Subject: Decorating station for ice cream cakes

Hello,

We make ice cream cakes in steel pans, and the wave of ice cream on top is still piped by hand. We want a decorating workstation: a pan conveyor that runs past a collaborative robot arm, which lays the pattern with a dosing valve. We would sell it on to other dairies, about 40 a year. It is a middle-priced machine: cost matters, but it has to last.

The pans measure 313 x 167 mm over the rim and are 147 mm high. Their walls taper from 292 x 151 mm at the top to 270 x 131 mm at the base, and a full one weighs about 4 kg. They travel with the long side across the belt, often rim to rim. The station should hold six in line and finish 500 an hour with a 3-second pattern. A pan 340 mm across is planned, and changing over should need no tools. The belt surface must be 950 mm high, to suit our tables.

Ice cream arrives at 3 bar through a hose with a 50.5 mm clamp ferrule, DIN 32676, DN 32. We want a strand 16 mm thick and no drips between pans. The valve is cleaned every evening, if possible without tools, and everything around it is washed down. Apart from that hose, nothing may hang along the arm.

The arm should carry 6 kg on a flange to ISO 9409-1-50-4-M6, so that other tools fit.

There is room for 2.2 m along the line and 1.7 m across it with the arm parked. Please stay under 250 kg. We have a 230 V, 10 A socket and air at 7 bar.

Staff reach in among the pans, so nothing that moves there may press a hand with more than 140 N. They also lean on things: a 300 N push at belt height must not tip the conveyor, even while it stands alone during installation.

Regards

---

**A pan every seven seconds**

500 pans an hour leaves 7.2 s each, of which the pattern takes 3. The belt therefore stops while the arm works, and the arm needs no tracking. At a pitch of 184.5 mm, six pans in line and two places after the decorating point take 1,476 mm. The conveyor is 1,880 mm long.

Three loads matter: 6 kg on the outstretched arm, a queue of full pans dragged by the belt, and a 300 N push on the frame.

**Where the arm can stand**

The arm could sit on the conveyor's side. But the guide rails hang on cross rods, which reach 565 mm from the belt's middle when the rails are fully open. The shoulder's peak torque of 157 N m would also go into 2.5 mm sheet. A bridge overhead would put a frame with screws and seams above open food.

So the arm gets its own pedestal behind the belt, and its axis stands 662 mm from the belt's middle. Parked, the shoulder clears the open rods by more than 35 mm. To reach the far edge of a pan, the wrist stands about 640 mm from the shoulder, and the two links span 418 + 392 = 810 mm.

**Parting pans that touch**

A gate on an air cylinder stops each pan. With rims touching, the gap at the gate's height is 167 − 142 = 25 mm. The gate is 20 mm thick, which leaves 2.5 mm a side, and the belt covers that in about 12 ms. A second cylinder therefore clamps the fourth pan while the belt runs on 17.5 mm. The gap grows to about 43 mm.

At a friction of 0.25, three held pans pull 3 × 4 × 9.81 × 0.25 = 29 N. The clamp presses with 94 N at 3 bar, through rubber, against a jaw on the far side. Rubber and jaw together need a friction of 29 / 94 = 0.31, to be tested on frosted pans. The gate runs at 1.5 bar, which gives 121 N. Six pans lean on it with 59 N, 139 mm from the cylinder's nose, so its 12 mm rod sees 48 MPa.

Eight pans held on a running belt drag it above and below with about 160 N, or 6 N m at the roller. The worm gearmotor gives 22 N m.

**A valve that shuts at its tip**

A valve at the top of the nozzle would leave a column 25 mm wide and 97 mm long, about 48 ml, free to drip. Here a 17 mm piston closes on a cone right above the 16 mm outlet. Open, the ring round it has 264 mm² against the outlet's 201, so the outlet sets the strand.

A spring shuts the valve with 69 N at the seat. Ice cream on the 8 mm stem pushes back with 15 N, and seal drag is estimated at 25 N. A 25 mm cylinder opens it with 245 N. The only sliding seal that ice cream reaches is on the stem. Wetted metal is 316, and the lantern over the body is acetal.

The lantern has a window for washing the stem. Open, it would let a finger in beside the 245 N drive. An acetal cover is screwed over it, with round 6 mm holes 11 mm outside the moving parts, where ISO 13857 asks for 5. The lowest holes drain the lantern's floor.

**Six joints from two modules**

I take the 6 kg on the nozzle's axis, 120 mm off the flange's. At full stretch that is 6 × 9.81 × 1.03 = 61 N m at the shoulder. The links beyond it, an estimated 14 kg centred 0.44 m out, add about 60.

| Axis | Needed, N m | Rated / peak, N m |
|---|---|---|
| Base | acceleration only | 67 / 157 |
| Shoulder | about 120 | 67 / 157 |
| Elbow | about 55 | 67 / 157 |
| Wrist 1 | about 15 | 7.8 / 28 |
| Wrist 2, wrist 3 | up to 7.4 | 7.8 / 28 |

One module size throughout would be simpler. But the large one's bought parts weigh 1.4 kg more than the small one's. Three of them in the wrist would add 35 N m at the shoulder, to about 155 of 157. So there are two sizes, three of each.

Each has a frameless motor, a 100:1 strain wave reducer with crossed rollers, two encoders and a spring-applied brake. The large brake holds 1.6 × 100 = 160 N m at the output. With the real valve, about 2.5 kg, over the far edge of a pan, the shoulder needs about 56 N m of its rated 67 before the hose's pull. Wrist 1 needs about 7.4 of 7.8, which leaves some 2 N of pull at 0.22 m. A support for the hose isn't in the model yet, and has to be worked out before release.

The upper arm is an 80 x 2.5 mm tube of 6061. At 157 N m it sees 14 MPa, and about three times that beside its pin hole.

**Frames that take a push**

300 N at 950 mm is 285 N m. The conveyor weighs an estimated 115 kg. With feet straight under its legs, 246 mm out, it would resist with 277 N m and tip. The legs therefore splay to 340 mm, which gives 384 N m.

The pedestal is an open frame of 40 x 2.5 mm tube without ballast, tied to the conveyor by two M8 bolts.

**Making forty a year**

Frames, covers and boxes are 304 tube and sheet, sawn or laser cut, folded and welded, with no tooling. The arm's seat is faced and drilled after welding, because heat would pull it.

The joint housings, 120 of each size a year, are investment cast in A356 and turned at both mouths. The single elbow is sand cast over one core. The arm's base, flanges and tube ends are turned from 6061. Joint covers, guide brackets and blocks are printed in nylon powder, which suits their captive-nut slots and bosses.

Belt, gearmotor, reducers, motors, bearings, cylinders, ferrule clamps and controls are bought.

**Wires, air and stopping**

Two power wires, a CAN pair and one 4 mm air tube run through the hollow joints. The air tube lies on each axis, so a turn only twists it. It comes out at the valve holder.

Stop buttons on the control box and at the discharge end act on two channels. They take torque off the belt drive, cut the arm's 48 V so that the brakes close, and vent the air.

**Assembly and upkeep**

Side plates close over bed and rollers, then legs, rails and pedestal go on. The belt is spliced in place. Each joint is built on the bench, with motor and reducer going in from the front, and the arm is stacked from its base outward. Three screws open a joint's cover to reach its boards. Two screws at the tail tension the belt.

**Against the brief**

- Rate: about 2.7 s to change pans makes 5.7 s in all, or 630 an hour. To be tested with real starts and stops.
- Six pans, belt at 950 mm: met.
- 340 mm pan: met, without tools. In the belt's middle it would stop the clamp 13.5 mm short of its front switch. So it keeps to the near rail, and gate, clamp and switch stay as they are. The far rail and the counter jaw move out 27 mm on hand knobs; they have 81 and 31. At about 1 N m each, the jaw's two M6 knobs hold it with some 250 N against the clamp's 94. The arm's pattern moves over by 13.5 mm.
- Room: 1,965 x about 1,500 mm, or 1,585 with the rods fully open. Met.
- Mass: estimated at 200 kg. To be weighed.
- Payload: 6 kg at full stretch is within peak torque but over the rating of shoulder and wrist 1. Met for short moves, missed as a continuous load. Does the buyer need that? It takes a large joint at wrist 1, which adds 1.4 × 9.81 × 0.81 = 11 N m at the shoulder, and a rating well over 131 there: a heavier, dearer arm.
- Tool flange and hose ferrule: met.
- Strand: the outlet is 16 mm. Swelling and dripping are to be tested.
- Cleaning: nozzle and body part by wing nuts, and two hand knobs on the holder let the body off the arm, where plain screws would need a hex key. Missed at the stem: taking it out needs a hex key for the window's cover, and spanners. A coupling that parts by hand from below, on a rod that cannot turn, has to be worked out.
- Wash-down: to be tested. A jet from below would pass hooded vents in the controller's cabinet, so it has none. The controller may lose 100 W at full output. At 5.6 W/m²K, 0.68 m² of walls and roof pass that on at about 26 K over the room. The controller is bought for 50 °C, so the room may have 24 °C even then. The heat is to be measured.
- Nothing along the arm: met.
- Hand force: gate 121 N and clamp 94 N, met. Eleven pans, a full belt, push with 108 N, met. At the valve, the window's cover keeps fingers off the 245 N drive, met. Missed at the arm: it relies on its controller, whose limits are not safety-rated. It is to be tested once they are.
- 300 N push: met by the estimated mass, also toward the gearmotor, whose 6.8 kg at 0.3 m take 20 off the 384 N m.
- Supply: 1,400 W is 6.1 A, or 9.4 A at a power factor of 0.65. Not shown, as that factor is assumed: below 0.61 the controller needs power factor correction. Starting current is to be tested. Air is regulated from 7 bar to 6 at most, met.
- Life: not shown. Reducers, valve spring and belt have to be calculated for 500 pans an hour.
- Cost: not costed. Joint parts and controller have to be quoted first.

Weak spots remain. The arm's travel is limited by software only, and only the controller's zones keep it off guides and pans. These limits, and one on force, must be safety-rated, which may take another controller and other encoders and boards in the joints. The cylinder rods have no separate guides: the gate's 59 N and the blow of arriving pans must stay within its maker's side load, or it needs a guided cylinder. The window's cover comes off to free the stem, and a finger can then reach the 245 N drive, so air must be off for cleaning. Rinsing through the cover's holes is to be tested.

**An arm that only software holds back**

The model that follows has no safety-rated limits, no hose support, no stem that parts by hand and no large joint at wrist 1. The limits and the hose support hold up its release.

design.py (build123d, millimetres) builds the pieces and their assembly, and ends with product, the parts list, where each made piece names the folder of its shop programs. Its other words: bodies: what moves as one, the first standing still; joins: how the copies of a body hold; joints: a tree, each at 0 in the pose drawn; after: joints that move first; holds_by: the pair that keeps a setting, or hand, or load; loose: taken away before the rest moves; stops: copies that meet at the end of a range; couples: gears, screws, belts and cables; springs: their two ends; cables: drawn only; order: each copy with the way it comes from, and how far; show: about six seconds of the product at work; comes_out: pulls right out; yearly: how many are made in a year; spec: the ratings, loads, sizes and flows of such a product; drives: what moves each axis; tools: tool points with their payload; unit: two parts of one bought reducer or screw; tolerances: datums, sizes and fits that matter, by piece. Part 1 of 6:

FILE: design.py
"""Cobot cake decorating workstation: a stainless pan conveyor, and a six-axis arm on a pedestal with a piston valve."""

from math import acos, atan, atan2, cos, degrees, hypot, radians, sin, sqrt, tan
from types import SimpleNamespace

from build123d import *


# ---------------------------------------------------------------- shop standards
PITCH = {3: 0.5, 4: 0.7, 5: 0.8, 6: 1, 8: 1.25, 10: 1.5}  # ISO metric coarse
CLEAR = {3: 3.4, 4: 4.5, 5: 5.5, 6: 6.6, 8: 9, 10: 11}  # clearance holes
CAP_HEAD = {3: 5.5, 4: 7, 5: 8.5, 6: 10, 8: 13}  # ISO 4762
KEY = {3: 2.5, 4: 3, 5: 4, 6: 5, 8: 6}
BUTTON_HEAD = {6: (10.5, 3.3, 4), 8: (14, 4.4, 5)}  # ISO 7380: across, high, key
HEX_HEAD = {6: (10, 4), 8: (13, 5.3), 10: (16, 6.4)}  # ISO 4017: across flats, high
SUNK_HEAD = 2.24  # ISO 10642 head, in thread diameters
CLINCH_HOLE, RIVET_NUT = 8.7, (9, 14)  # M6: the hole for a self-clinching nut; a flush rivet nut, across and long
SLIP, PIN_SLIP, SPIGOT_SLIP, BOND, PRESS, BEARING_FIT = 0.04, 0.03, 0.08, 0.05, 0.04, 0.012  # on the diameter
PIN_POSITION = 0.03  # the zone in which a pilot, and a pin's hole beside it, must lie
EDGE_BREAK = 0.3  # on cut edges that a hand meets
LEAD_IN, TUBE_FIT = 0.5, 0.3  # the play of what goes in or over a tube as it is drawn
AIR_PORT = SimpleNamespace(d=9.73, pitch=0.907, length=6, flats=13)  # G1/8
THIN_NUT = {8: (13, 4), 10: (16, 5)}  # ISO 4035: across flats, high
WELD_NUT = {8: (14, 6.5, 10.5), 10: (17, 8, 12.5)}  # DIN 929: across flats, high, the hole for its collar
TUBE, TUBE_WALL, TUBE_R = 40, 2.5, 3  # square tube of all frames

# ---------------------------------------------------------------- conveyor
LENGTH, WIDTH = 1880, 440
SIDE_TOP, SIDE_BOTTOM, SIDE_FLANGE, SIDE_T = 972, 768, 28, 2.5
SIDE_Y, SIDE_END = WIDTH / 2, LENGTH / 2 - SIDE_T
INNER_Y = SIDE_Y - SIDE_T
COVER_NOTCH_Z, COVER_FOOT, COVER_SCREW = 945, 45, (912, 203)
BELT_TOP, BELT_T, BELT_W = 950, 2, 400
ROLLER_D, ROLLER_WALL, ROLLER_L, PLUG_COLLAR, PLUG_L = 70, 3, 412, 6, 22  # the rollers end 3 mm short of the bearings' nuts and bolts
ROLLER_END_D, CROWN_L = 69.4, 100  # both rollers taper toward their ends, and this crown tracks the belt
ROLLER_Z = BELT_TOP - BELT_T - ROLLER_D / 2
TAIL_X, DRIVE_X = -858, 862
DEAD_PLATE_DROP, DEAD_PLATE_GAP, GUARD_W = 1, 2, 2 * INNER_Y - 2  # the dead plate's top under the belt's, and its gap to the belt
NIP_GUARD, NIP_GUARD_GAP = (225, 20), 4  # long, deep; under the strand that runs onto the tail roller
STOP_BOX, STOP_BOX_Z, STOP_BOX_SCREW = (70, 70, 50), 830, 25  # the stop button at the discharge end
SHAFT_D, JOURNAL_D, SHAFT_END, MOTOR_SHAFT_END = 25, 20, 252, 338
TAIL_BEARING = (20, 42, 12)  # 6004
BED_X, BED_W, BED_T, BED_DEPTH = (-790, 815), 406, 2, 68
SPACER_X, SPACER_Z, SPACER_D, BAR_THREAD_L = (-450, 150, 750), 905, 20, 18
SLOT_X, SLOT_L = -865, 80
TAKE_UP, TAKE_UP_W, TAKE_UP_BORE, TAKE_UP_HOLE, TAKE_UP_Y, LUG_X, LUG, LUG_L = 35, 30, 20.25, 10.5, 235.5, -798, 16, 26
UNIT_L, UNIT_W, UNIT_BOLTS, UNIT_HOLE, UNIT_FLANGE, UNIT_HUB, UNIT_RING = 113, 60, 90, 12, 12, 25.5, (2.3, 33.3)  # UCFL204
GEARBOX_Y, GEARBOX_W, GEARBOX, WORM_OFFSET, GEARBOX_BOLT = 268, 66, 90, 40, 30
MOTOR_D, MOTOR_L, MOTOR_DROP = 110, 185, 70
KEY_W, KEY_L, KEY_SEAT = 6, 32, 3.5  # DIN 6885 A
TORQUE_PIN, TORQUE_ARM_T = (765, 868), 5
AIR_HOLE_D, AIR_HOLE_Z = 16, 953  # for a grommet
PHOTOCELL_X, PHOTOCELL_Z = (-44, 527, 572, 825), 958  # they see a pan at the clamp, at the gate, leaving the gate, and at the discharge end
DISTRIBUTOR, DISTRIBUTOR_EAR, DISTRIBUTOR_BOLT, DISTRIBUTOR_PITCH = (108, 30, 22), (140, 5), 62, 14  # gathers the sensors' cables; its ears are over all, thick
DISTRIBUTOR_X, DISTRIBUTOR_Z, SWITCH_HOLE_Z = -65, 862, 812
BAR_X, BAR = (301, 470), 25
# The air set hangs under a roof on the outside of the far side plate, where its gauges are read and its knobs are reached
AIR_X, AIR_TOP, AIR_OUT, AIR_PLATE, AIR_BOLT = -390, 885, 55, (400, 105, 38), (185, 862)  # the roof is long, deep, high
AIR_UNITS, AIR_UNIT = {"Air regulator": (-120, 100), "Dump valve": (-15, 60), "Valve terminal": (105, 120)}, (50, 60)  # place along the roof and length; deep, high
OUTLET_X, OUTLET_Z = [AIR_X + AIR_UNITS["Valve terminal"][0] + x for x in (-36, 0)], 830  # the grommets for the tubes of clamp and gate

# legs
LEG_X, LEG_PLATE_T, LEG_PLATE_W, LEG_BOLT_X, LEG_BOLT_Z = 657, 6, 104, 40, (790, 907)
LEG_Y, FOOT_Y = SIDE_Y + LEG_PLATE_T + TUBE / 2, 340
LEG_TOP, KNEE_Z, ANKLE_Z, LEG_BOTTOM = 908, 315, 190, 98
SPLAY = degrees(atan((FOOT_Y - LEG_Y) / (KNEE_Z - ANKLE_Z)))
SPLAY_L = hypot(FOOT_Y - LEG_Y, KNEE_Z - ANKLE_Z)
LEG_PLATE_TOP, CAP_SLOPE = 931, 45
CROSS_Z = (372, 743)
RAIL_PLATE_H, RAIL_PLATE_T, RAIL_BOLT_Z = 98, 6, 35
LEG_PLUG, LEG_PLUG_T = 37, 12
LEG_PLUG_SPIGOT = 16
FOOT_D, FOOT_H, FOOT_THREAD, FOOT_PITCH, FOOT_TOP, TOMMY_D, TOMMY_Z = 38, 50, 27, 2, 130, 10, 25

# guides
GUIDE_X, ROD_D, GUIDE_Z, GUIDE_Y, POST_Y = (-753, -153, 447), 12, 1080, 153, 284  # the rails are set 2 mm off the pans, which keeps them square
BRACKET_Z, BRACKET_W, BRACKET_H, BRACKET_DEPTH, BRACKET_SCREW_Z, BRACKET_GRIP, BOSS_D, BOSS_END = 932, 36, 68, 22, 23, 12, 28, 84
POST_BOTTOM, POST_TOP, POST_PIN, POST_PIN_Z = 851, 1068, (4, 30), 1058
BLOCK, BLOCK_R, BLOCK_BOTTOM, BLOCK_TOP, BLOCK_BOSS, ROD_CHAMFER = 32, 3, 1042, 1100, (20, 4), 1
CROSS_ROD_END, RAIL_CLAMP_D, RAIL_CLAMP_L, RAIL_CLAMP_BOSS = 484, 26, 40, 34
RAIL_CLAMP_LIP, RAIL_CLAMP_SLIT, RAIL_SCREW, RAIL_SCREW_Z, ROD_START = 3.5, 1.5, (5, 16), 10, 15.5  # from the rail's middle; its lips stay behind the rail's face
PRINTED_BORE, PLATE_NUT, NUT_SET = ROD_D + 0.3, (16, 4), ROD_D / 2 + 1  # each knob has a square M8 nut, captive in a slot by the rod
KNOB_D, KNOB_HUB, KNOB_H, KNOB_GRIP, KNOB_STUD = 50, 22, 31, 10, 15
KNOB_SCREW = (10, 10), (30, 10)  # the small knobs of jaw and holder: neck and grip, each across, long

# pans
PANS, PAN_FIRST, PAN_PITCH = 6, -562, 184.5
PAN_H, PAN_T, PAN_RIM, PAN_TOP, PAN_BOTTOM = 147, 0.8, (167, 313), (151, 292), (131, 270)

# gate and pan clamp
CYLINDER_BRACKET_T, CYLINDER_BRACKET_W, CYLINDER_BRACKET_BOTTOM, CYLINDER_BOLT_X, CYLINDER_BOLT_Z = 6, 68, 865, 22, (880, 938)
GATE_X, GATE_Z, GATE_FACE_Y, GATE_JOG_Z, GATE_BRACKET_TOP, GATE_OUT = 552, 1030, 256, 964, 1060, 53
GATE = (20, 50, 52)
GATE_RELIEF = 8  # over the rod's axis the face falls back by more than a pan's wall leans, so the pan does not twist the rod
GATE_CYLINDER = SimpleNamespace(bore=32, stroke=100, side=47, length=194, cap=28, bolts=32.5, collar=30, nose=18, rod=12, reach=26, m=10, pitch=1.25, thread=22, ports=(0, 0))  # ISO 15552
FLUTE, FLUTE_FLOOR, CAP_SEAM, CAP_RECESS = (18, 7), 42, 0.6, 3  # the gate cylinder's profile: wide, deep; the round barrel between its corners
SWITCH, SWITCH_BAND, SWITCH_CABLE_D = (5, 6, 20), (0.4, 6), 3  # a cylinder switch is high, wide, long; its band thick, wide
CLAMP_X, CLAMP_Z, CLAMP_BRACKET_TOP, PAD = -44, 995, 1045, (60, 60, 12)
PAD_RISE = 14
FACING, FACING_RISE = (50, 18, 6), 3  # rubber that grips the pan; the leaning wall presses it just under its top edge, which is on the rod's axis
FACING_TOP = CLAMP_Z + FACING_RISE
JAW_W, JAW_BOLT, JAW_SLOT, JAW_GAP = 80, 25, (172, 208), 2  # the counter jaw stands across from the rubber, and is set with the far rail
CLAMP_CYLINDER = SimpleNamespace(bore=20, stroke=50, side=27, barrel=22, length=106, cap=16, collar=22, nose=20, rod=8, reach=24, m=8, pitch=1.25, thread=20, ports=(0, 0))  # ISO 6432
PAD_BACK = CLAMP_CYLINDER.reach + CLAMP_CYLINDER.thread + 2 - PAD[2]  # from the cylinder's shoulder
AIR_HOLE_X = (CLAMP_X + 48, GATE_X + 46)
ELBOW_H, ELBOW_REACH = 13, 18.5  # push-in elbow, G1/8 to 4 mm tube

# control box
BOX_W, BOX_H, BOX_DEPTH, BOX_T, BOX_Z, DOOR_DEPTH, DOOR_GAP, BOX_RIM = 400, 310, 228, 1.5, 550, 28, 3.5, 20
DOOR_GASKET_T, TONGUE_T = 5, 4
BOX_BACK = -572  # the box passes between the cross tubes of the tail legs
BOX_LUG_T, BOX_LUG_W, BOX_LUG_Y = 3, 30, 90
LOCK_GRIP = DOOR_DEPTH + DOOR_GAP + 2 * BOX_T  # box and door each have a rim
DOOR_X = BOX_BACK - BOX_DEPTH - LOCK_GRIP
STOP_Y, START_Y, LOCK_Y, BUTTON_HOLE, LOCK_HOLE = 86, -3, -146, 22.3, 19.2
HINGE_Z, HINGE_L, HINGE_D, HINGE_PIN = (-100, 100), 40, 8, 4
CLIP, CLIP_Z = (3.2, 7, 0.6), HINGE_L / 2 + 0.3  # DIN 6799: groove, across, thick; one on each pin keeps the door from being lifted off
DIN_W, DIN_H, DIN_STUD_IN = 35, 7.5, 10
DIN_PLACES = ((-50, -70, 250), (-50, 50, 250), (125, 0, 100))  # across, up, long; the inverter has a rail of its own, with 89 mm of free air over and under it
EARTH_STUD, DOOR_EARTH, FRAME_EARTH_Y = (-165, -10), (140, -70), -165
GLAND_Y, GLAND_Z, INLET_Y, WIRING_DEPTH = (-165, -130, -90, -50, -15, 20, 60, 100, 172), 670, 140, 103
MODULES = {  # width, height, depth, rail, place along it
    "Breaker": (36, 85, 70, 1, -87), "Terminal row": (70, 45, 40, 1, -15), "Power supply": (40, 90, 85, 1, 85),
    "PLC": (110, 90, 75, 0, -50), "Safety relay": (23, 99, 85, 0, 37), "Inverter": (68, 128, 90, 2, 0)}

# pedestal
PEDESTAL_X, PEDESTAL_Y, PEDESTAL, PEDESTAL_RAIL_Z = 283, 572, 500, 252
ARM_X, ARM_Y = 356, 662  # the nozzle stands over the pan at the gate, and the shoulder stays 35 mm off the far cross rod with the guide fully open
DECK_TOP, DECK_T, BEAM_Y, RISER_D, RISER_WALL, SEAT_D, SEAT_T, SEAT_TOP, SEAT_HOLE = 900, 5, 70, 100, 5, 170, 19, 963, 60
SEAT_STOCK = 1  # faced off the seat once it is welded
TIE_Z = 820
CABINET_X, CABINET_Y, CABINET_TOP, CABINET_T, CABINET_LIP, SHELF_T = (15, 388), (346, 587), 760, 1.5, 28, 5
SHELF_Z = PEDESTAL_RAIL_Z + TUBE / 2
CABINET_GLAND_X, CABINET_GLAND_Z, ARM_GLAND = (120, 160, 200), 710, (320, 540)
CABINET_W, CABINET_H, CABINET_MIDDLE = CABINET_X[1] - CABINET_X[0], CABINET_TOP - SHELF_Z - SHELF_T, (sum(CABINET_X) / 2, (CABINET_TOP + SHELF_Z + SHELF_T) / 2)
BACK_SET_IN, BACK_SCREW_IN, BACK_GASKET_W = 3, 17, 22
CONTROLLER, CONTROLLER_SCREW = (280, 180, 400), (110, 60)
CONTROLLER_AT = (212, 470)

# ---------------------------------------------------------------- arm
UPPER_ARM, FOREARM, ELBOW_SET, ELBOW_REACH_OUT = 418, 392, 58, 69
SHOULDER_ANGLE, FOREARM_ANGLE = 45, -45  # from upright, toward the rear
SEAM_SLOPE, COVER_WALL, GASKET_T, GASKET_SQUEEZE, BAND_T, SKIRT_GAP, BOARD_T = 14, 2.5, 3, 1, 1, 0.5, 1.6
BRANCH_BLEND, BAND_STRETCH = 1.5, 0.5
SOCKET_FLOOR, SEAL_CORD, SEAL_CHAMFER = (1.5, 0.5), 1.5, 1.6  # a socket's floor is wide, under the spigot; the spigot's chamfer squeezes an O-ring into its corner by 17 %
COLUMNS = (60, 180, 300)  # the three columns of standoffs, from the branch
CARRIER_PIN, TUBE_PIN, SEAL_W, SEAL_PLATE_T, LINER_T = (3, 8), (3, 6), 4, 1.5, 0.25  # pins are across, long
RING_HUB, RING_SCREW, RING_SCREW_ANGLES, RING_THREAD_L = (4.9, 9.2), (3, 5), (120, 240), 5  # the output ring's hub, from and to, behind the encoder board

# Side-entry board sockets with their plugs in: each is long, wide, high. Pins and pegs are from the socket's back, across, hole
XT30 = SimpleNamespace(socket=(14.7, 13.4, 5.2), plug=(9, 10.2, 5.2), pitch=5, pins=[(1.5, y, 1.9) for y in (-2.5, 2.5)], pegs=[(11.5, y, 1) for y in (-5.5, 5.5)])
MR30 = SimpleNamespace(socket=(14.7, 15.5, 5.2), plug=(9, 12, 5.2), pitch=3.5, pins=[(1.5, y, 1.9) for y in (-3.5, 0, 3.5)], pegs=[(11.5, y, 1) for y in (-6.5, 6.5)])
NANO_FIT_4 = SimpleNamespace(socket=(13.3, 6, 8.5), plug=(7.7, 5.5, 7), pitch=2.5, pins=[(x, y, 1.2) for x in (0.35, 2.85) for y in (-1.25, 1.25)], pegs=[(10.03, y, 1.7) for y in (-1.25, 1.25)])
NANO_FIT_3 = SimpleNamespace(socket=(10.8, 8.5, 6), plug=(7.7, 8, 4.5), pitch=2.5, pins=[(0.35, y, 1.2) for y in (-2.5, 0, 2.5)], pegs=[(7.53, y, 1.7) for y in (-2.5, 2.5)])
GH_2, GH_3, GH_4, GH_6 = (SimpleNamespace(socket=(5, 3.3 + 1.25 * poles, 4.3), plug=(2, 1.3 + 1.25 * poles, 4.3), pitch=1.25, pins=[], pegs=[]) for poles in (2, 3, 4, 6))
LEAD_PLUGS, LEAD_PLUG_IN, LEAD_NOTCH = {"brake": 120, "encoder": 240}, 5.8, (12, 3)  # round the control board's open face; mouths in from its rim; its notches across, deep
LEAD_KINDS = {"brake": GH_3, "encoder": GH_6}  # no other GH socket in a joint has three or six poles, so each lead fits only its own

# A joint's own frame: z along its axis toward the output, x along the branch, origin where the two meet.
LARGE = SimpleNamespace(
    name="Large", od=120, wall=3.5, face=64, branch=79, branch_d=112, top=-83, top_r=7, seam=-43,
    socket=102, spigot=13, band=14, radial_m=4, radials=8, radial_l=12, window=(50, 44, -10),
    skirt=110, seat=37, web=10, web_d=84, bolt_m=4, bolts=8, bolt_pcd=100, bolt_l=20,
    carrier=82, carrier_flange=4, pilot=76, pilot_depth=15, floor=-7, back=-16, lead_slot=(14, 35.5),
    stator=70, stack=18, stack_z=1, winding=5, gap_d=51, rotor_bore=40,
    gear_flange=9, gear_body=88, output=76, output_z=67, out_m=5, outs=8, out_pcd=57, out_l=12, cup=62, cam=30,
    rim=8, lip=(3, 2.5), bearing=(25, 37, 7), shoulder=28, shaft_bore=19.5, tube=18, tube_seat=7, tube_bearing=(18, 24, 4),
    shaft_seal=(35, 42), tail=(24, 1), pin=(4, 10),
    brake=80, brake_l=16, brake_m=4, brake_pcd=58, brake_screw=20, ring=42, column_r=36,
    standoffs=(6, 12, 10, 15), board=96, board_flat=43, board_hole=22, duct=49.5, lead_y=13.5, wire=2.8, lead=2,
    plugs={"shaft": (XT30, -3, 17, -90), "branch": (XT30, 40, -12, 0), "motor": (MR30, 40, 13, 0), "shaft CAN": (GH_2, 8.5, 15, -90), "branch CAN": (GH_2, 40, 0, 0)},
    plug_amps=20, rated=67, peak=157, speed=144)
SMALL = SimpleNamespace(
    name="Small", od=75, wall=3, face=49, branch=52, branch_d=70, top=-60, top_r=4, seam=-29, column_r=28,
    socket=62, spigot=10, band=11, radial_m=3, radials=8, radial_l=8, window=(32, 30, -7),
    skirt=70, seat=29, web=8, web_d=57, bolt_m=3, bolts=8, bolt_pcd=63.5, bolt_l=16,
    carrier=56, carrier_flange=3, pilot=52, pilot_depth=11, floor=0, back=-7, lead_slot=(10, 24.5),
    stator=50, stack=8, stack_z=7, winding=4, gap_d=35, rotor_bore=26,
    gear_flange=7, gear_body=54, output=46, output_z=51, out_m=3, outs=6, out_pcd=40, out_l=10, cup=36, cam=20,
    rim=6, lip=(2.5, 2), bearing=(17, 26, 5), shoulder=19, shaft_bore=13, tube=12, tube_seat=4, tube_bearing=(12, 18, 4),
    shaft_seal=(22, 28), tail=(16, 0.5), pin=(3, 8),
    brake=63, brake_l=13, brake_m=3, brake_pcd=40, brake_screw=16, ring=29,
    standoffs=(6, 10, 6, 10), board=64, board_flat=27, board_hole=14, duct=31.5, lead_y=10.5, wire=2.2, lead=1.5,
    plugs={"shaft": (NANO_FIT_4, -2, 8.7, -90), "branch": (NANO_FIT_4, 23, -12.5, 0), "motor": (NANO_FIT_3, 23, 12.5, 0), "tool": (GH_4, 10.5, 0, 180)},
    plug_amps=8, rated=7.8, peak=28, speed=180)
for j in (LARGE, SMALL):  # a plug of the power board is its kind, x and y of its mouth, and the way that this looks
    j.bore = j.od - 2 * j.wall
    j.band_d = j.branch_d - 2 * BAND_T
    j.radial_z = j.band / 2  # the radial screws, behind the socket's face
    j.gear_z = j.seat + j.carrier_flange
    j.cam_z = (j.gear_z - j.pilot_depth + 1, j.gear_z - 1)
    j.pin_z = j.pin[0] / 2 + 1  # the clocking pin, behind the socket's face
    j.pin_out = j.band_d - 1  # the diameter that its end reaches
    j.rotor_z = (j.stack_z - 1, j.stack_z + j.stack + 1)
    j.plate_z = j.stack_z + j.stack + j.winding + 0.5  # the seal plate, between motor and reducer
    j.seal_z = j.rotor_z[1] + 0.7
    j.brake_z = j.back - j.brake_l
    j.levels = [j.brake_z - sum(j.standoffs[:k]) - k * BOARD_T for k in range(4)]  # where each standoff stands
    j.encoder_z, j.control_z, j.power_z = (z + BOARD_T for z in j.levels[1:])  # each board's face toward the motor
    j.column_top = j.levels[3] - j.standoffs[3]
    j.tube_z = (j.levels[1] - RING_HUB[1], j.output_z + j.tube_seat)
    j.tube_bearing_z = j.encoder_z - 1 - j.tube_bearing[2]
    j.lip_z = j.face - j.rim + 1.6
    j.out_seat = j.face + j.spigot - j.out_m - 0.3
    j.output_bore = j.output + SLIP  # the flange's pilot; the reducer is bought to size, so the bore has the play
    j.leads = {"brake": (-8, j.ring / 2 + 9), "encoder": (-8, -j.ring / 2 - 7)}  # where they leave brake and encoder
    j.lead_angle = degrees(atan(j.lead_y / j.duct))  # where the motor's leave its carrier
    j.seal = (j.socket - 2 * SEAL_CORD, SEAL_CORD)
    j.header = (-j.board_hole / 2 - 6, 0)

BASE_H, BASE_D, BASE_FLANGE, BASE_PCD, BASE_FLOOR, BASE_DOWEL, CONNECTOR_D = 32, 150, 12, 132, 5, 6, 25
DOWEL_SLOT = 2  # one dowel places the base, and the other only clocks it, in a slot this much longer than wide
UPPER_D, FOREARM_D, ARM_WALL = 80, 70, 2.5
CONE_L, CONE_COLLAR, CONE_TIP, CONE_STOP = 25, 4, 90, 3
CONE_PIN_L = 18  # reaches through the tube
RING_W, NECK_L, PLUG_DEPTH, END_BORE = 5, 24, 28, 42
ELBOW_PIVOT = (58, 14.5)
ELBOW_ROWS = ((0, 2, 114), (15, 2.4, 113), (30, 3.5, 107.5), (45, 5, 98), (60, 6.5, 88.5), (75, 8, 81), (90, 8.5, 78.5))  # angle, inner and outer edge from the pivot
TOOL_FACE, TOOL_PCD, TOOL_OUTSIDE, TOOL_REGISTER, TOOL_REGISTER_DEPTH, TOOL_DOWEL = 68, 50, 63, 31.5, 6, 6  # ISO 9409-1-50-4-M6
TOOL_THREAD_L, TOOL_DOWEL_DEPTH, TOOL_SOCKET_Z, TOOL_LEAD_HOLE = 8, 7, 56.5, 2.8

# ---------------------------------------------------------------- valve; its frame lies at the middle of the cross
VALVE_SET, VALVE_RISE, HOLDER_T, HOLDER_W, HOLDER_CAP, HOLDER_SPLIT, HOLDER_SCREW_Y = 120, 31, 12, 64, 29, 1, 26
HOLDER_EAR, HOLDER_THREAD_L, HOLDER_COUNTERBORE, HOLDER_PILOT = 22, 14, (11, 6.5), 3
AIR_GROOVE, AIR_GROOVE_ANGLE, GROOVE_SEAL = (9, 9, 92), 14, (17, 31)  # wide, deep, long; sealed from, to
FERRULE_D, FERRULE_RIM, FERRULE_TAPER, FERRULE_GAP = 50.5, 2.85, 20, 1.5  # DIN 32676, 50.5
BEAD_D, BEAD_W, BEAD_DEPTH = 43.5, 2.5, 1.6  # DIN 32676: the groove in each face, where the gasket's bead seals and centres the joint
BODY_D, BODY_BORE, BODY_END = 42, 38, 75
PORT_D, PORT_BORE, PORT_END = 40, 32, 78  # the bore is that of DIN 32676, DN 32
NOZZLE_D, NOZZLE_TIP_D, NOZZLE_END, NOZZLE_FLANGE = 27, 19, -174, 7.5
NOZZLE_BORE, OUTLET_D, OUTLET_L, SEAT_ANGLE = 25, 16, 2, 30  # the seat lies in the tip, so that nothing hangs under it, and the ring round the open piston is larger than the outlet
LANTERN_D, LANTERN_TOP, LANTERN_NECK = 50, 190, 8.5
LANTERN_FLOOR, CAP_M, CAP_L, CAP_FLATS, CAP_RIM, STEM_SEAL, STEM_SEAL_Z = 87, 36, 18, 46, 6, (8, 2), 80
LANTERN_END = LANTERN_TOP - CAP_RIM
WINDOW, WINDOW_TURN = (30, 73, 6), 50  # wide, high, corner: from the floor up the lantern is open behind its cover for twice the stroke, so that water through the cover's holes can reach the wetted stem and drain
WINDOW_COVER_T, WINDOW_HOLE, WINDOW_SCREW = 3, (6, 9, 20), (4, 8, 70, 1)  # the cover's holes: across, pitch up, angle round; its screws: size, length, angle from the middle, sunk
CLAMP_D, CLAMP_W, CLAMP_WING = 64, 17, 68
PISTON_D, PISTON_L, PISTON_NECK, PISTON_WAIST, PISTON_FLATS, PISTON_SOCKET = 17, 24, 10, 13, (11, 11), 6  # its flats are across, long
STEM_D, STEM_M, STEM_THREAD_L, STEM_PLAY = 8, 6, 9, 0.1
VALVE_CYLINDER = SimpleNamespace(bore=25, stroke=40, side=32, barrel=31, length=113, cap=16, collar=22, nose=22, rod=10, reach=28, m=10, pitch=1.25, thread=22, ports=(0, -35))  # ISO 6432
VALVE_LIFT = VALVE_CYLINDER.stroke - 2  # the piston meets its seat before the cylinder's end
COUPLER_D, COUPLER_FLATS, COUPLER_FOOT, COUPLER_COLLAR = 16, 14, 89, (23, 2)  # joins rod and stem, and passes through the spring
SPRING_SEAT, SPRING_SEAT_PLAY = (33.5, 3), 0.4  # slips onto the flats over the collar once the coupler is locked
COUPLER_HEAD = LANTERN_TOP - VALVE_CYLINDER.reach - VALVE_LIFT - THIN_NUT[VALVE_CYLINDER.m][1]
ROD_GRIP = VALVE_CYLINDER.thread - THIN_NUT[VALVE_CYLINDER.m][1] + 0.5
SPRING = SimpleNamespace(wire=2.5, outer=33, coils=8, free=118, fitted=72)  # 69 N shut, 126 N open
SPRING_Z = LANTERN_TOP - CAP_L - SPRING.fitted
COLLAR_Z = (SPRING_Z - SPRING_SEAT[1] - COUPLER_COLLAR[1], SPRING_Z - SPRING_SEAT[1])
NOSE_PITCH = 1.5
AIR_D, AIR_SET_OFF, CABLE_BEND = 4, 2.05, 3.2  # polyurethane tubes, and half the pitch of a pair; bends in diameters
CLAMP_TURN, CYLINDER_TURN = 140, 50

UP = (Align.CENTER, Align.CENTER, Align.MIN)
DOWN = (Align.CENTER, Align.CENTER, Align.MAX)


# ================================================================ sketches and holes that many pieces share
def frame(at, z=(0, 0, 1), x=None):
    """A place whose z axis points along z."""
    z = Vector(z).normalized()
    return Location(Plane(origin=at, z_dir=z, x_dir=x or ((1, 0, 0) if abs(z.X) < 1e-6 else Vector(0, 1, 0).cross(z))))


def circle_of(d, count, start=0.0, z=0.0):
    """Places on a pitch circle."""
    return [Rot(0, 0, start + 360 * k / count) * Pos(d / 2, 0, z) for k in range(count)]


def radial(d, count, z, start=0.0):
    """Places round a cylinder, each with z pointing outward."""
    return [at * Rot(0, 90, 0) for at in circle_of(d, count, start, z)]


def section(*corners):
    """Half the section of a round piece, from corners (diameter, z) or (diameter, z, chamfer)."""
    spots = [Vector(c[0] / 2, c[1]) for c in corners]
    points = []
    for k, corner in enumerate(corners):
        sides = (spots[k - 1], spots[(k + 1) % len(spots)])
        points += [spots[k] + (side - spots[k]).normalized() * corner[2] for side in sides] if len(corner) > 2 else [spots[k]]
    with BuildSketch(Plane.XZ) as sketch:
        with BuildLine():
            Polyline(*points, close=True)
        make_face()
    return sketch.sketch


def ring_section(bore, d, z0, z1, edge=0.0):
    broken = (edge,) if edge else ()
    return section((bore, z0, *broken), (d, z0, *broken), (d, z1, *broken), (bore, z1, *broken))


def folded(plane, t, *line):
    """The section of sheet t thick, folded along this middle line with an inside radius of t."""
    spots = [Vector(p) for p in line]
    ways = [(b - a).normalized() for a, b in zip(spots, spots[1:])]
    lefts = [Vector(-w.Y, w.X) for w in ways]
    mitres = [lefts[0], *((a + b) / (1 + a.dot(b)) for a, b in zip(lefts, lefts[1:])), lefts[-1]]
    with BuildSketch(plane) as sketch:
        with BuildLine():
            Polyline(*[p + m * t / 2 for p, m in zip(spots, mitres)], *[p - m * t / 2 for p, m in zip(spots, mitres)][::-1], close=True)
        make_face()
        for k in range(1, len(spots) - 1):
            inside = mitres[k] * (t / 2 if ways[k - 1].cross(ways[k]).Z > 0 else -t / 2)
            fillet(sketch.vertices().sort_by_distance(spots[k] - inside)[0], 2 * t)
            fillet(sketch.vertices().sort_by_distance(spots[k] + inside)[0], t)
    return sketch.sketch


def deburred(blank, t):
    """A piece of sheet t thick, with the edges of its outline broken on both sides."""
    with BuildPart() as piece:
        add(blank)
        sides = piece.faces().filter_by(lambda face: 2 * face.area / face.outer_wire().length > t)
        rims = [edge for face in sides for edge in face.outer_wire().edges()]
        chamfer([edge for edge in rims if rims.count(edge) == 1], EDGE_BREAK)
    return piece.part


def tube_section(side=TUBE, z=0.0):
    with BuildSketch(Plane.XY.offset(z)) as sketch:
        RectangleRounded(side, side, TUBE_R)
        RectangleRounded(side - 2 * TUBE_WALL, side - 2 * TUBE_WALL, TUBE_R - TUBE_WALL, mode=Mode.SUBTRACT)
    return sketch.sketch


class Drilled(BasePartObject):
    """A hole that runs down from its place, with a countersink or a counterbore (across, deep) if one is given."""

    def __init__(self, d, depth, sink=0.0, counterbore=None):
        hole = Solid.make_cylinder(d / 2, depth, Plane.XY.offset(-depth))
        if sink:
            hole += Solid.make_cone(d / 2, sink / 2 + 1, (sink - d) / 2 + 1, Plane.XY.offset((d - sink) / 2))
        if counterbore:
            hole += Solid.make_cylinder(counterbore[0] / 2, counterbore[1], Plane.XY.offset(-counterbore[1]))
        super().__init__(hole, mode=Mode.SUBTRACT)


class Tapped(BasePartObject):
    """A blind thread that runs down from its place, with two pitches of core hole and the drill's point under it."""

    def __init__(self, m, depth, pitch=None):
        pitch = pitch or PITCH[m]
        core, floor = (m - pitch) / 2, -depth - 2 * pitch
        point = core / tan(radians(59))
        hole = Solid.make_cylinder(m / 2, depth, Plane.XY.offset(-depth)) + Solid.make_cylinder(core, -floor, Plane.XY.offset(floor))
        super().__init__(hole + Solid.make_cone(core, 0, point, Plane((0, 0, floor), z_dir=(0, 0, -1))), mode=Mode.SUBTRACT)


# ================================================================ conveyor
def side_holes(side):
    """Where a side plate has its holes (x, z), by what goes through them; side is -1 for the near plate."""
    holes = {
        "clinch": [(x, BRACKET_Z + s * BRACKET_SCREW_Z) for x in GUIDE_X for s in (-1, 1)],
        "nut": [(e * LEG_X + s * LEG_BOLT_X, z) for e in (-1, 1) for s in (-1, 1) for z in LEG_BOLT_Z],
        "bearing": [(DRIVE_X + s * UNIT_BOLTS / 2, ROLLER_Z) for s in (-1, 1)],
        "screw": [(x, SPACER_Z) for x in SPACER_X],
        "grommet": [(x, AIR_HOLE_Z) for x in AIR_HOLE_X] if side < 0 else [*((x, OUTLET_Z) for x in OUTLET_X), (DISTRIBUTOR_X, SWITCH_HOLE_Z)]}
    if side < 0:
        holes["clinch"] += [(x + s * CYLINDER_BOLT_X, z) for x in (CLAMP_X, GATE_X) for s in (-1, 1) for z in CYLINDER_BOLT_Z]
    else:
        holes["clinch"] += [(AIR_X + s * AIR_BOLT[0], AIR_BOLT[1]) for s in (-1, 1)] + [(DISTRIBUTOR_X + s * DISTRIBUTOR_BOLT, DISTRIBUTOR_Z) for s in (-1, 1)]
        holes["screw"] += [(PEDESTAL_X + s * PEDESTAL / 2, TIE_Z) for s in (-1, 1)]
    return holes


def jaw_screws(z):
    return [Pos(CLAMP_X + s * JAW_BOLT, COVER_SCREW[1], z) for s in (-1, 1)]


def side_plate(side):
    t, holes = SIDE_T, side_holes(side)
    web, tip, low, high = side * (SIDE_Y - t / 2), side * (SIDE_Y - SIDE_FLANGE), SIDE_BOTTOM + t / 2, SIDE_TOP - t / 2
    with BuildPart() as plate:
        extrude(folded(Plane.YZ, t, (tip, low), (web, low), (web, high), (tip, high)), SIDE_END, both=True)
        with BuildSketch(Plane.XZ.offset(-web)):
            with Locations(*holes["clinch"]):
                Circle(CLINCH_HOLE / 2)
            for kind, d in (("screw", CLEAR[8]), ("nut", WELD_NUT[8][2]), ("bearing", WELD_NUT[10][2])):
                with Locations(*holes[kind]):
                    Circle(d / 2)
            with Locations((SLOT_X, ROLLER_Z)):
                SlotOverall(SLOT_L, JOURNAL_D + 0.4)
            with Locations((DRIVE_X, ROLLER_Z)):
                Circle(SHAFT_D / 2 + 3)
            with Locations(*holes["grommet"]):
                Circle(AIR_HOLE_D / 2)
            if side > 0:
                with Locations(*[(x, PHOTOCELL_Z) for x in PHOTOCELL_X]):
                    Circle(8.3 / 2)
        extrude(amount=t, both=True, mode=Mode.SUBTRACT)
        with Locations(*[(e * COVER_SCREW[0], side * COVER_SCREW[1], SIDE_BOTTOM + t) for e in (-1, 1)], *jaw_screws(SIDE_TOP) * (side > 0)):
            Drilled(CLINCH_HOLE, t)
        with Locations(*[(x, side * COVER_SCREW[1], SIDE_BOTTOM + t) for x in BAR_X]):
            Drilled(CLEAR[6], t)
        with Locations(*[(e * SIDE_END, side * SIDE_Y, SIDE_BOTTOM) for e in (-1, 1)]):
            Box(2 * t + 1, 2 * SIDE_FLANGE, 6 * t, mode=Mode.SUBTRACT)  # clears the end cover's bend
    return plate.part


def make_near_side_plate():
    return deburred(side_plate(-1), SIDE_T)


def make_far_side_plate():
    return deburred(side_plate(1), SIDE_T)


def cover_sheet():
    t, x, z = SIDE_T, SIDE_END + SIDE_T / 2, SIDE_BOTTOM - SIDE_T / 2
    with BuildPart() as cover:
        extrude(folded(Plane.XZ, t, (x - COVER_FOOT, z), (x, z), (x, SIDE_TOP)), SIDE_Y, both=True)
        with Locations(*[(COVER_SCREW[0], s * COVER_SCREW[1], SIDE_BOTTOM) for s in (-1, 1)]):
            Drilled(CLEAR[6], t)
    return cover.part


def end_cover_blank():
    with BuildPart() as cover:
        add(cover_sheet())
        with BuildSketch(Plane.YZ.offset(SIDE_END)):
            with Locations((0, SIDE_TOP)):
                RectangleRounded(WIDTH - 2 * SIDE_FLANGE, 2 * (SIDE_TOP - COVER_NOTCH_Z), 3)
        extrude(amount=SIDE_T, mode=Mode.SUBTRACT)
    return cover.part


def make_end_cover():
    return deburred(end_cover_blank(), SIDE_T)


def stop_box_place():
    return frame((LENGTH / 2, 0, STOP_BOX_Z), (1, 0, 0))


def stop_box_screws():
    return [Pos(s * STOP_BOX_SCREW, s * STOP_BOX_SCREW, 0) for s in (-1, 1)]


def discharge_cover_blank():
    """Stands higher than the belt, so that no pan can be pushed off the end."""
    with BuildPart() as cover:
        add(cover_sheet())
        with Locations(stop_box_place()):
            Drilled(16.3, SIDE_T)
            with Locations(*stop_box_screws()):
                Drilled(CLEAR[5], SIDE_T)
    return cover.part


def make_discharge_cover():
    return deburred(discharge_cover_blank(), SIDE_T)


def dead_plate_length():
    reach, under = ROLLER_D / 2 + BELT_T + DEAD_PLATE_GAP, BELT_TOP - DEAD_PLATE_DROP - SIDE_T - ROLLER_Z
    return SIDE_END - DRIVE_X - round(sqrt(reach**2 - under**2))


def dead_plate_blank():
    """Shuts the gap into which the belt turns down, and carries a pan up to the cover."""
    return flat_plate(dead_plate_length(), GUARD_W, SIDE_T, 1)


def make_dead_plate():
    return deburred(dead_plate_blank(), SIDE_T)


def nip_guard_blank():
    """Its top lies on z = 0, and x points away from the cover."""
    (long, deep), y, t = NIP_GUARD, (GUARD_W - SIDE_T) / 2, SIDE_T
    with BuildPart() as guard:
        extrude(folded(Plane.YZ, t, (-y, -deep), (-y, -t / 2), (y, -t / 2), (y, -deep)), long, dir=(1, 0, 0))
    return guard.part


def make_nip_guard():
    return deburred(nip_guard_blank(), SIDE_T)


def make_bed():
    y, top = (BED_W - BED_T) / 2, BELT_TOP - BELT_T - BED_T / 2
    low = BELT_TOP - BELT_T - BED_DEPTH
    with BuildPart() as bed:
        extrude(folded(Plane.YZ.offset(BED_X[0]), BED_T, (-y, low), (-y, top), (y, top), (y, low)), BED_X[1] - BED_X[0], dir=(1, 0, 0))
        with BuildSketch(Plane.XZ):
            with Locations(*[(x, SPACER_Z) for x in SPACER_X]):
                Circle(SPACER_D / 2 + 0.1)
        extrude(amount=SIDE_Y, both=True, mode=Mode.SUBTRACT)
    return bed.part


def tapped_bar(length, both_ends=False):
    with BuildPart() as bar:
        Cylinder(SPACER_D / 2, length, align=UP)
        with Locations(Pos(0, 0, length), *[Rot(180, 0, 0)] * both_ends):
            Tapped(8, BAR_THREAD_L)
    return bar.part


def make_spacer():
    return tapped_bar(2 * INNER_Y, both_ends=True)


def make_pedestal_tie():
    return tapped_bar(PEDESTAL_Y - PEDESTAL / 2 - TUBE / 2 - SIDE_Y)


def make_torque_pin():
    return tapped_bar(GEARBOX_Y - TORQUE_ARM_T - SIDE_Y)


def make_roller_tube():
    bore, end = ROLLER_D - 2 * ROLLER_WALL, ROLLER_L / 2 - PLUG_COLLAR
    with BuildPart() as tube:
        revolve(section((bore, -end), (ROLLER_END_D, -end), (ROLLER_D, CROWN_L - end), (ROLLER_D, end - CROWN_L), (ROLLER_END_D, end), (bore, end)), Axis.Z)
    return tube.part


def roller_plug(*inside):
    spigot = ROLLER_D - 2 * ROLLER_WALL - TUBE_FIT
    with BuildPart() as plug:
        revolve(section((ROLLER_END_D, 0, 1), (ROLLER_END_D, -PLUG_COLLAR), (spigot, -PLUG_COLLAR), (spigot, -PLUG_L, 1), *inside), Axis.Z)
    return plug.part


def make_tail_plug():
    _, d, w = TAIL_BEARING
    return roller_plug((d - 5, -PLUG_L, LEAD_IN), (d - 5, -w), (d - BEARING_FIT, -w), (d - BEARING_FIT, 0, LEAD_IN))


def make_drive_plug():
    return roller_plug((SHAFT_D + 0.1, -PLUG_L, LEAD_IN), (SHAFT_D + 0.1, 0, LEAD_IN))


def take_up_holes():
    return [frame((JOURNAL_D / 2, 0, s * TAKE_UP_Y), (1, 0, 0)) for s in (-1, 1)]


def make_tail_shaft():
    shoulder, d = ROLLER_L / 2 - TAIL_BEARING[2], JOURNAL_D - 0.01
    with BuildPart() as shaft:
        revolve(section((0, -SHAFT_END), (d, -SHAFT_END, 1), (d, -shoulder), (SHAFT_D, -shoulder), (SHAFT_D, shoulder), (d, shoulder), (d, SHAFT_END, 1), (0, SHAFT_END)), Axis.Z)
        with Locations(*take_up_holes()):
            Drilled(TAKE_UP_HOLE, JOURNAL_D)
    return shaft.part


def make_drive_shaft():
    shoulder, d = SIDE_Y + UNIT_RING[0], JOURNAL_D - 0.02
    with BuildPart() as shaft:
        revolve(section((0, -SHAFT_END), (d, -SHAFT_END, 1), (d, -shoulder), (SHAFT_D, -shoulder), (SHAFT_D, shoulder), (d, shoulder), (d, MOTOR_SHAFT_END, 1), (0, MOTOR_SHAFT_END)), Axis.Z)
        with BuildSketch(Plane.YZ.offset(JOURNAL_D / 2 - KEY_SEAT)):
            with Locations((0, GEARBOX_Y + GEARBOX_W / 2)):
                SlotOverall(KEY_L, KEY_W, rotation=90)
        extrude(amount=KEY_W, mode=Mode.SUBTRACT)
    return shaft.part


def make_take_up_block():
    with BuildPart() as block:
        Box(TAKE_UP, TAKE_UP, TAKE_UP_W)
        Hole(TAKE_UP_BORE / 2)
        with Locations(frame((TAKE_UP / 2, 0, 0), (1, 0, 0))):
            Drilled(10, TAKE_UP)
    return block.part


def make_take_up_lug():
    with BuildPart() as lug:
        Box(LUG, LUG, LUG_L, align=UP)
    return lug.part


def make_torque_arm():
    pin = (TORQUE_PIN[0] - DRIVE_X, TORQUE_PIN[1] - ROLLER_Z)
    with BuildPart() as arm:
        with BuildSketch():
            RectangleRounded(2 * GEARBOX_BOLT + 24, 2 * GEARBOX_BOLT + 24, 12)
            with Locations((pin[0] / 2, pin[1] / 2)):
                SlotCenterToCenter(hypot(*pin), 30, rotation=degrees(atan2(pin[1], pin[0])))
            Circle(22, mode=Mode.SUBTRACT)
            with GridLocations(2 * GEARBOX_BOLT, 2 * GEARBOX_BOLT, 2, 2):
                Circle(CLEAR[6] / 2, mode=Mode.SUBTRACT)
            with Locations(pin):
                Circle(CLEAR[8] / 2, mode=Mode.SUBTRACT)
        extrude(amount=TORQUE_ARM_T)
    return arm.part


def square_tube(z0, z1, start=0.0, end=0.0, holes=(), side=TUBE):
    """Square tube along z, its ends mitred by these angles about y, with holes for rivet nuts in one wall at these places."""
    with BuildPart() as tube:
        extrude(tube_section(side, z0 - side), z1 - z0 + 2 * side)
        split(bisect_by=Plane((0, 0, z0), z_dir=(-sin(radians(start)), 0, cos(radians(start)))), keep=Keep.TOP)
        split(bisect_by=Plane((0, 0, z1), z_dir=(-sin(radians(end)), 0, cos(radians(end)))), keep=Keep.BOTTOM)
        if holes:
            with Locations(*holes):
                Drilled(RIVET_NUT[0], TUBE_WALL)
    return tube.part


def rail_bolts(hand):
    return [frame((0, hand * TUBE / 2, CROSS_Z[0] + s * RAIL_BOLT_Z), (0, hand, 0)) for s in (-1, 1)]


def box_bolts():
    return [frame((TUBE / 2, 0, s * BOX_LUG_Y), (1, 0, 0)) for s in (-1, 1)]


def under_bar_bolts():
    return [frame((BAR / 2, 0, s * COVER_SCREW[1]), (1, 0, 0)) for s in (-1, 1)]


def upper_leg(hand):
    """x points away from the belt; the long rail is bolted to the face on this hand."""
    return square_tube(KNEE_Z, LEG_TOP, SPLAY / 2, -CAP_SLOPE, rail_bolts(hand))


def make_left_hand_leg():
    return upper_leg(1)


def make_right_hand_leg():
    return upper_leg(-1)


def make_leg_splay():
    return square_tube(0, SPLAY_L, -SPLAY / 2, -SPLAY / 2)


def make_lower_leg():
    return square_tube(LEG_BOTTOM, ANKLE_Z, 0, SPLAY / 2)


def make_cross_tube():
    return square_tube(TUBE / 2 - LEG_Y, LEG_Y - TUBE / 2)


def make_box_cross_tube():
    return square_tube(TUBE / 2 - LEG_Y, LEG_Y - TUBE / 2, holes=box_bolts())


def make_long_rail():
    return square_tube(TUBE / 2 + RAIL_PLATE_T - LEG_X, LEG_X - TUBE / 2 - RAIL_PLATE_T)


def make_under_bar():
    with BuildPart() as bar:
        add(square_tube(-SIDE_Y, SIDE_Y, side=BAR, holes=under_bar_bolts()))
        chamfer(bar.faces().filter_by(Plane.XY).edges(), EDGE_BREAK)
    return bar.part


def flat_plate(width, height, t, corner, holes=()):
    """A plate about its middle, lying on z = 0, with holes (x, y, diameter)."""
    with BuildPart() as plate:
        with BuildSketch():
            RectangleRounded(width, height, corner)
            for x, y, d in holes:
                with Locations((x, y)):
                    Circle(d / 2, mode=Mode.SUBTRACT)
        extrude(amount=t)
    return plate.part


def make_leg_cap():
    return flat_plate(TUBE / cos(radians(CAP_SLOPE)) - 4, TUBE, SIDE_T, 3)


def make_leg_plate():
    middle = (LEG_PLATE_TOP + SIDE_BOTTOM) / 2
    return flat_plate(LEG_PLATE_W, LEG_PLATE_TOP - SIDE_BOTTOM, LEG_PLATE_T, 4, [(s * LEG_BOLT_X, z - middle, CLEAR[8]) for s in (-1, 1) for z in LEG_BOLT_Z])


def make_rail_plate():
    return flat_plate(TUBE, RAIL_PLATE_H, RAIL_PLATE_T, 3, [(0, s * RAIL_BOLT_Z, CLEAR[6]) for s in (-1, 1)])


def foot_grub():
    return frame((0, FOOT_THREAD / 2 + 5, LEG_PLUG_T / 2), (0, 1, 0))


def make_leg_plug():
    spigot = TUBE - 2 * TUBE_WALL - TUBE_FIT
    with BuildPart() as plug:
        for side, high in ((LEG_PLUG, LEG_PLUG_T), (spigot, LEG_PLUG_T + LEG_PLUG_SPIGOT)):
            with BuildSketch():
                RectangleRounded(side, side, 5)
            extrude(amount=high)
        Hole(FOOT_THREAD / 2)
        with Locations(foot_grub()):
            Drilled(5, 6)  # locks the foot
    return plug.part


def air_unit_screws(name):
    """Where a unit of the air set is tapped; its back lies on z = 0."""
    return [Pos(e * (AIR_UNITS[name][1] / 2 - 10), 0, 0) * Rot(180, 0, 0) for e in (-1, 1)]


def air_plate_blank():
    """Its top lies on z = 0 and its back on y = 0."""
    (long, deep, high), t = AIR_PLATE, SIDE_T
    with BuildPart() as plate:
        extrude(folded(Plane.YZ, t, (t / 2, -high), (t / 2, -t / 2), (deep, -t / 2)), long / 2, both=True)
        with Locations(*[(x + at.position.X, AIR_OUT, 0) for name, (x, _) in AIR_UNITS.items() for at in air_unit_screws(name)]):
            Drilled(CLEAR[5], t)
        with Locations(*[frame((s * AIR_BOLT[0], t, AIR_BOLT[1] - AIR_TOP), (0, 1, 0)) for s in (-1, 1)]):
            Drilled(CLEAR[6], t)
    return plate.part


def make_air_plate():
    return deburred(air_plate_blank(), SIDE_T)

def make_foot():
    core, relief = FOOT_THREAD - 1.5 * FOOT_PITCH, FOOT_H + 2.5 * FOOT_PITCH
    with BuildPart() as foot:
        revolve(section((0, 0), (FOOT_D, 0), (FOOT_D, FOOT_H, 3), (core, FOOT_H), (core, relief), (FOOT_THREAD, relief), (FOOT_THREAD, FOOT_TOP, 1.5), (0, FOOT_TOP)), Axis.Z)
        fillet(foot.faces().sort_by(Axis.Z)[0].edges(), 14)
        with Locations(frame((FOOT_D / 2, 0, TOMMY_Z), (1, 0, 0))):
            Drilled(TOMMY_D, FOOT_D)
    return foot.part


# ---------------------------------------------------------------- guides
def cut_nut_slot(rod):
    """For a knob along z, over a rod at this height; the nut slides in from +x."""
    side, thick = PLATE_NUT[0] + 0.4, PLATE_NUT[1] + 0.3
    with Locations((-side / 2, 0, rod + NUT_SET - 0.3)):
        Box(2 * side, side, thick, align=(Align.MIN, Align.CENTER, Align.MIN), mode=Mode.SUBTRACT)


def make_guide_bracket():
    """Its back lies on z = 0, and the post stands along y."""
    post = POST_Y - SIDE_Y
    with BuildPart() as bracket:
        with BuildSketch():
            RectangleRounded(BRACKET_W, BRACKET_H, 10)
        extrude(amount=BRACKET_DEPTH)
        fillet(bracket.faces().sort_by(Axis.Z)[-1].edges(), 3)
        Cylinder(BOSS_D / 2, BOSS_END, align=UP)
        fillet(bracket.faces().sort_by(Axis.Z)[-1].edges(), 3)
        with Locations(frame((0, BOSS_D / 2, post), (0, 1, 0))):
            Drilled(PRINTED_BORE, BOSS_D)
        with Locations((0, 0, BOSS_END)):
            Drilled(CLEAR[8], BOSS_END - post)
        cut_nut_slot(post)
        with Locations(*[(0, s * BRACKET_SCREW_Z, BRACKET_DEPTH) for s in (-1, 1)]):
            Drilled(CLEAR[6], BRACKET_DEPTH, counterbore=(13, BRACKET_DEPTH - BRACKET_GRIP))
    return bracket.part


def plain_rod(z0, z1):
    with BuildPart() as rod:
        revolve(section((0, z0), (ROD_D, z0, ROD_CHAMFER), (ROD_D, z1, ROD_CHAMFER), (0, z1)), Axis.Z)
    return rod.part


def post_pin(x):
    return frame((x, 0, POST_PIN_Z - BLOCK_BOTTOM), (1, 0, 0))


def make_post():
    """Keeps its whole section into the block; the pin lies along the belt, where the post bends least."""
    with BuildPart() as post:
        add(plain_rod(POST_BOTTOM - BLOCK_BOTTOM, POST_TOP - BLOCK_BOTTOM))
        with Locations(post_pin(ROD_D / 2)):
            Drilled(POST_PIN[0], ROD_D)
    return post.part


def make_cross_rod():
    return plain_rod(ROD_START, CROSS_ROD_END - GUIDE_Y)


def make_cross_block():
    rod, top, (boss, drop) = GUIDE_Z - BLOCK_BOTTOM, BLOCK_TOP - BLOCK_BOTTOM, BLOCK_BOSS
    with BuildPart() as block:
        with BuildSketch():
            RectangleRounded(BLOCK, BLOCK, BLOCK_R)
        extrude(amount=top)
        fillet(block.faces().sort_by(Axis.Z)[-1].edges(), 2)
        Cylinder(boss / 2, drop, align=DOWN)
        with Locations(frame((0, BLOCK / 2, rod), (0, 1, 0))):
            Drilled(PRINTED_BORE, BLOCK)
        with Locations((0, 0, top)):
            Drilled(CLEAR[8], top - rod)
        cut_nut_slot(rod)
        with Locations(Pos(0, 0, -drop) * Rot(180, 0, 0)):
            Drilled(ROD_D + 0.1, POST_TOP - BLOCK_BOTTOM + drop)
        with Locations(post_pin(BLOCK / 2)):
            Drilled(POST_PIN[0] + 0.2, BLOCK)
    return block.part


def rail_screw():
    """The seat of the screw's head; the nut's seat lies as far on the other side of the slit."""
    return frame((0, 5.3, RAIL_SCREW_Z), (0, 1, 0))


def make_rail_clamp():
    """The rail runs along x and the cross rod along z; one screw draws the slit shut on both. It is open toward the pans, which touch only the rail."""
    m, bore = RAIL_SCREW[0], ROD_D + 0.1
    with BuildPart() as clamp:
        Cylinder(RAIL_CLAMP_D / 2, RAIL_CLAMP_L, rotation=(0, 90, 0))
        fillet(clamp.edges().filter_by(GeomType.CIRCLE), 4)
        Cylinder(RAIL_CLAMP_D / 2 - 2, RAIL_CLAMP_BOSS, align=UP)
        fillet(clamp.faces().sort_by(Axis.Z)[-1].edges(), 2)
        split(bisect_by=Plane.XY.offset(-RAIL_CLAMP_LIP), keep=Keep.TOP)
        Cylinder(bore / 2, RAIL_CLAMP_L, rotation=(0, 90, 0), mode=Mode.SUBTRACT)
        with Locations((0, 0, RAIL_CLAMP_BOSS)):
            Drilled(bore, RAIL_CLAMP_BOSS - ROD_START)
        Box(RAIL_CLAMP_L, RAIL_CLAMP_SLIT, RAIL_CLAMP_BOSS - 4, align=UP, mode=Mode.SUBTRACT)
        with Locations(rail_screw()):
            Drilled(CLEAR[m], RAIL_CLAMP_D)
            Cylinder(CAP_HEAD[m] / 2 + 0.25, RAIL_CLAMP_D, align=UP, mode=Mode.SUBTRACT)
        add(Rot(0, 0, 180) * rail_screw() * hexagon(8.3, 0, RAIL_CLAMP_D), mode=Mode.SUBTRACT)
    return clamp.part


def make_guide_rail():
    with BuildPart() as rail:
        Cylinder(ROD_D / 2, LENGTH)
        chamfer(rail.edges().filter_by(GeomType.CIRCLE), ROD_CHAMFER)
    return rail.part


# ---------------------------------------------------------------- gate and pan clamp
def make_gate_bracket():
    t = CYLINDER_BRACKET_T
    foot, face = -SIDE_Y - t / 2, -GATE_FACE_Y + t / 2
    with BuildPart() as bracket:
        extrude(folded(Plane.YZ, t, (foot, CYLINDER_BRACKET_BOTTOM), (foot, GATE_JOG_Z), (face, GATE_JOG_Z + foot - face), (face, GATE_BRACKET_TOP)), CYLINDER_BRACKET_W / 2, both=True)
        with BuildSketch(Plane.XZ):
            with Locations(*[(s * CYLINDER_BOLT_X, z) for s in (-1, 1) for z in CYLINDER_BOLT_Z]):
                Circle(CLEAR[6] / 2)
            with Locations((0, GATE_Z)):
                Circle(GATE_CYLINDER.collar / 2 + 0.2)
                with GridLocations(GATE_CYLINDER.bolts, GATE_CYLINDER.bolts, 2, 2):
                    Circle(CLEAR[6] / 2)
        extrude(amount=GATE_FACE_Y, mode=Mode.SUBTRACT)
    return bracket.part


def make_clamp_bracket():
    middle = (CLAMP_BRACKET_TOP + CYLINDER_BRACKET_BOTTOM) / 2
    return flat_plate(CYLINDER_BRACKET_W, CLAMP_BRACKET_TOP - CYLINDER_BRACKET_BOTTOM, CYLINDER_BRACKET_T, 4,
                      [(s * CYLINDER_BOLT_X, z - middle, CLEAR[6]) for s in (-1, 1) for z in CYLINDER_BOLT_Z] + [(0, CLAMP_Z - middle, CLAMP_CYLINDER.collar + 0.3)])


def pan_half(k, z):
    """From a pan's middle to its wall at this height, along the belt (0) or across it (1)."""
    return (PAN_BOTTOM[k] + (PAN_TOP[k] - PAN_BOTTOM[k]) * (z - BELT_TOP) / PAN_H) / 2
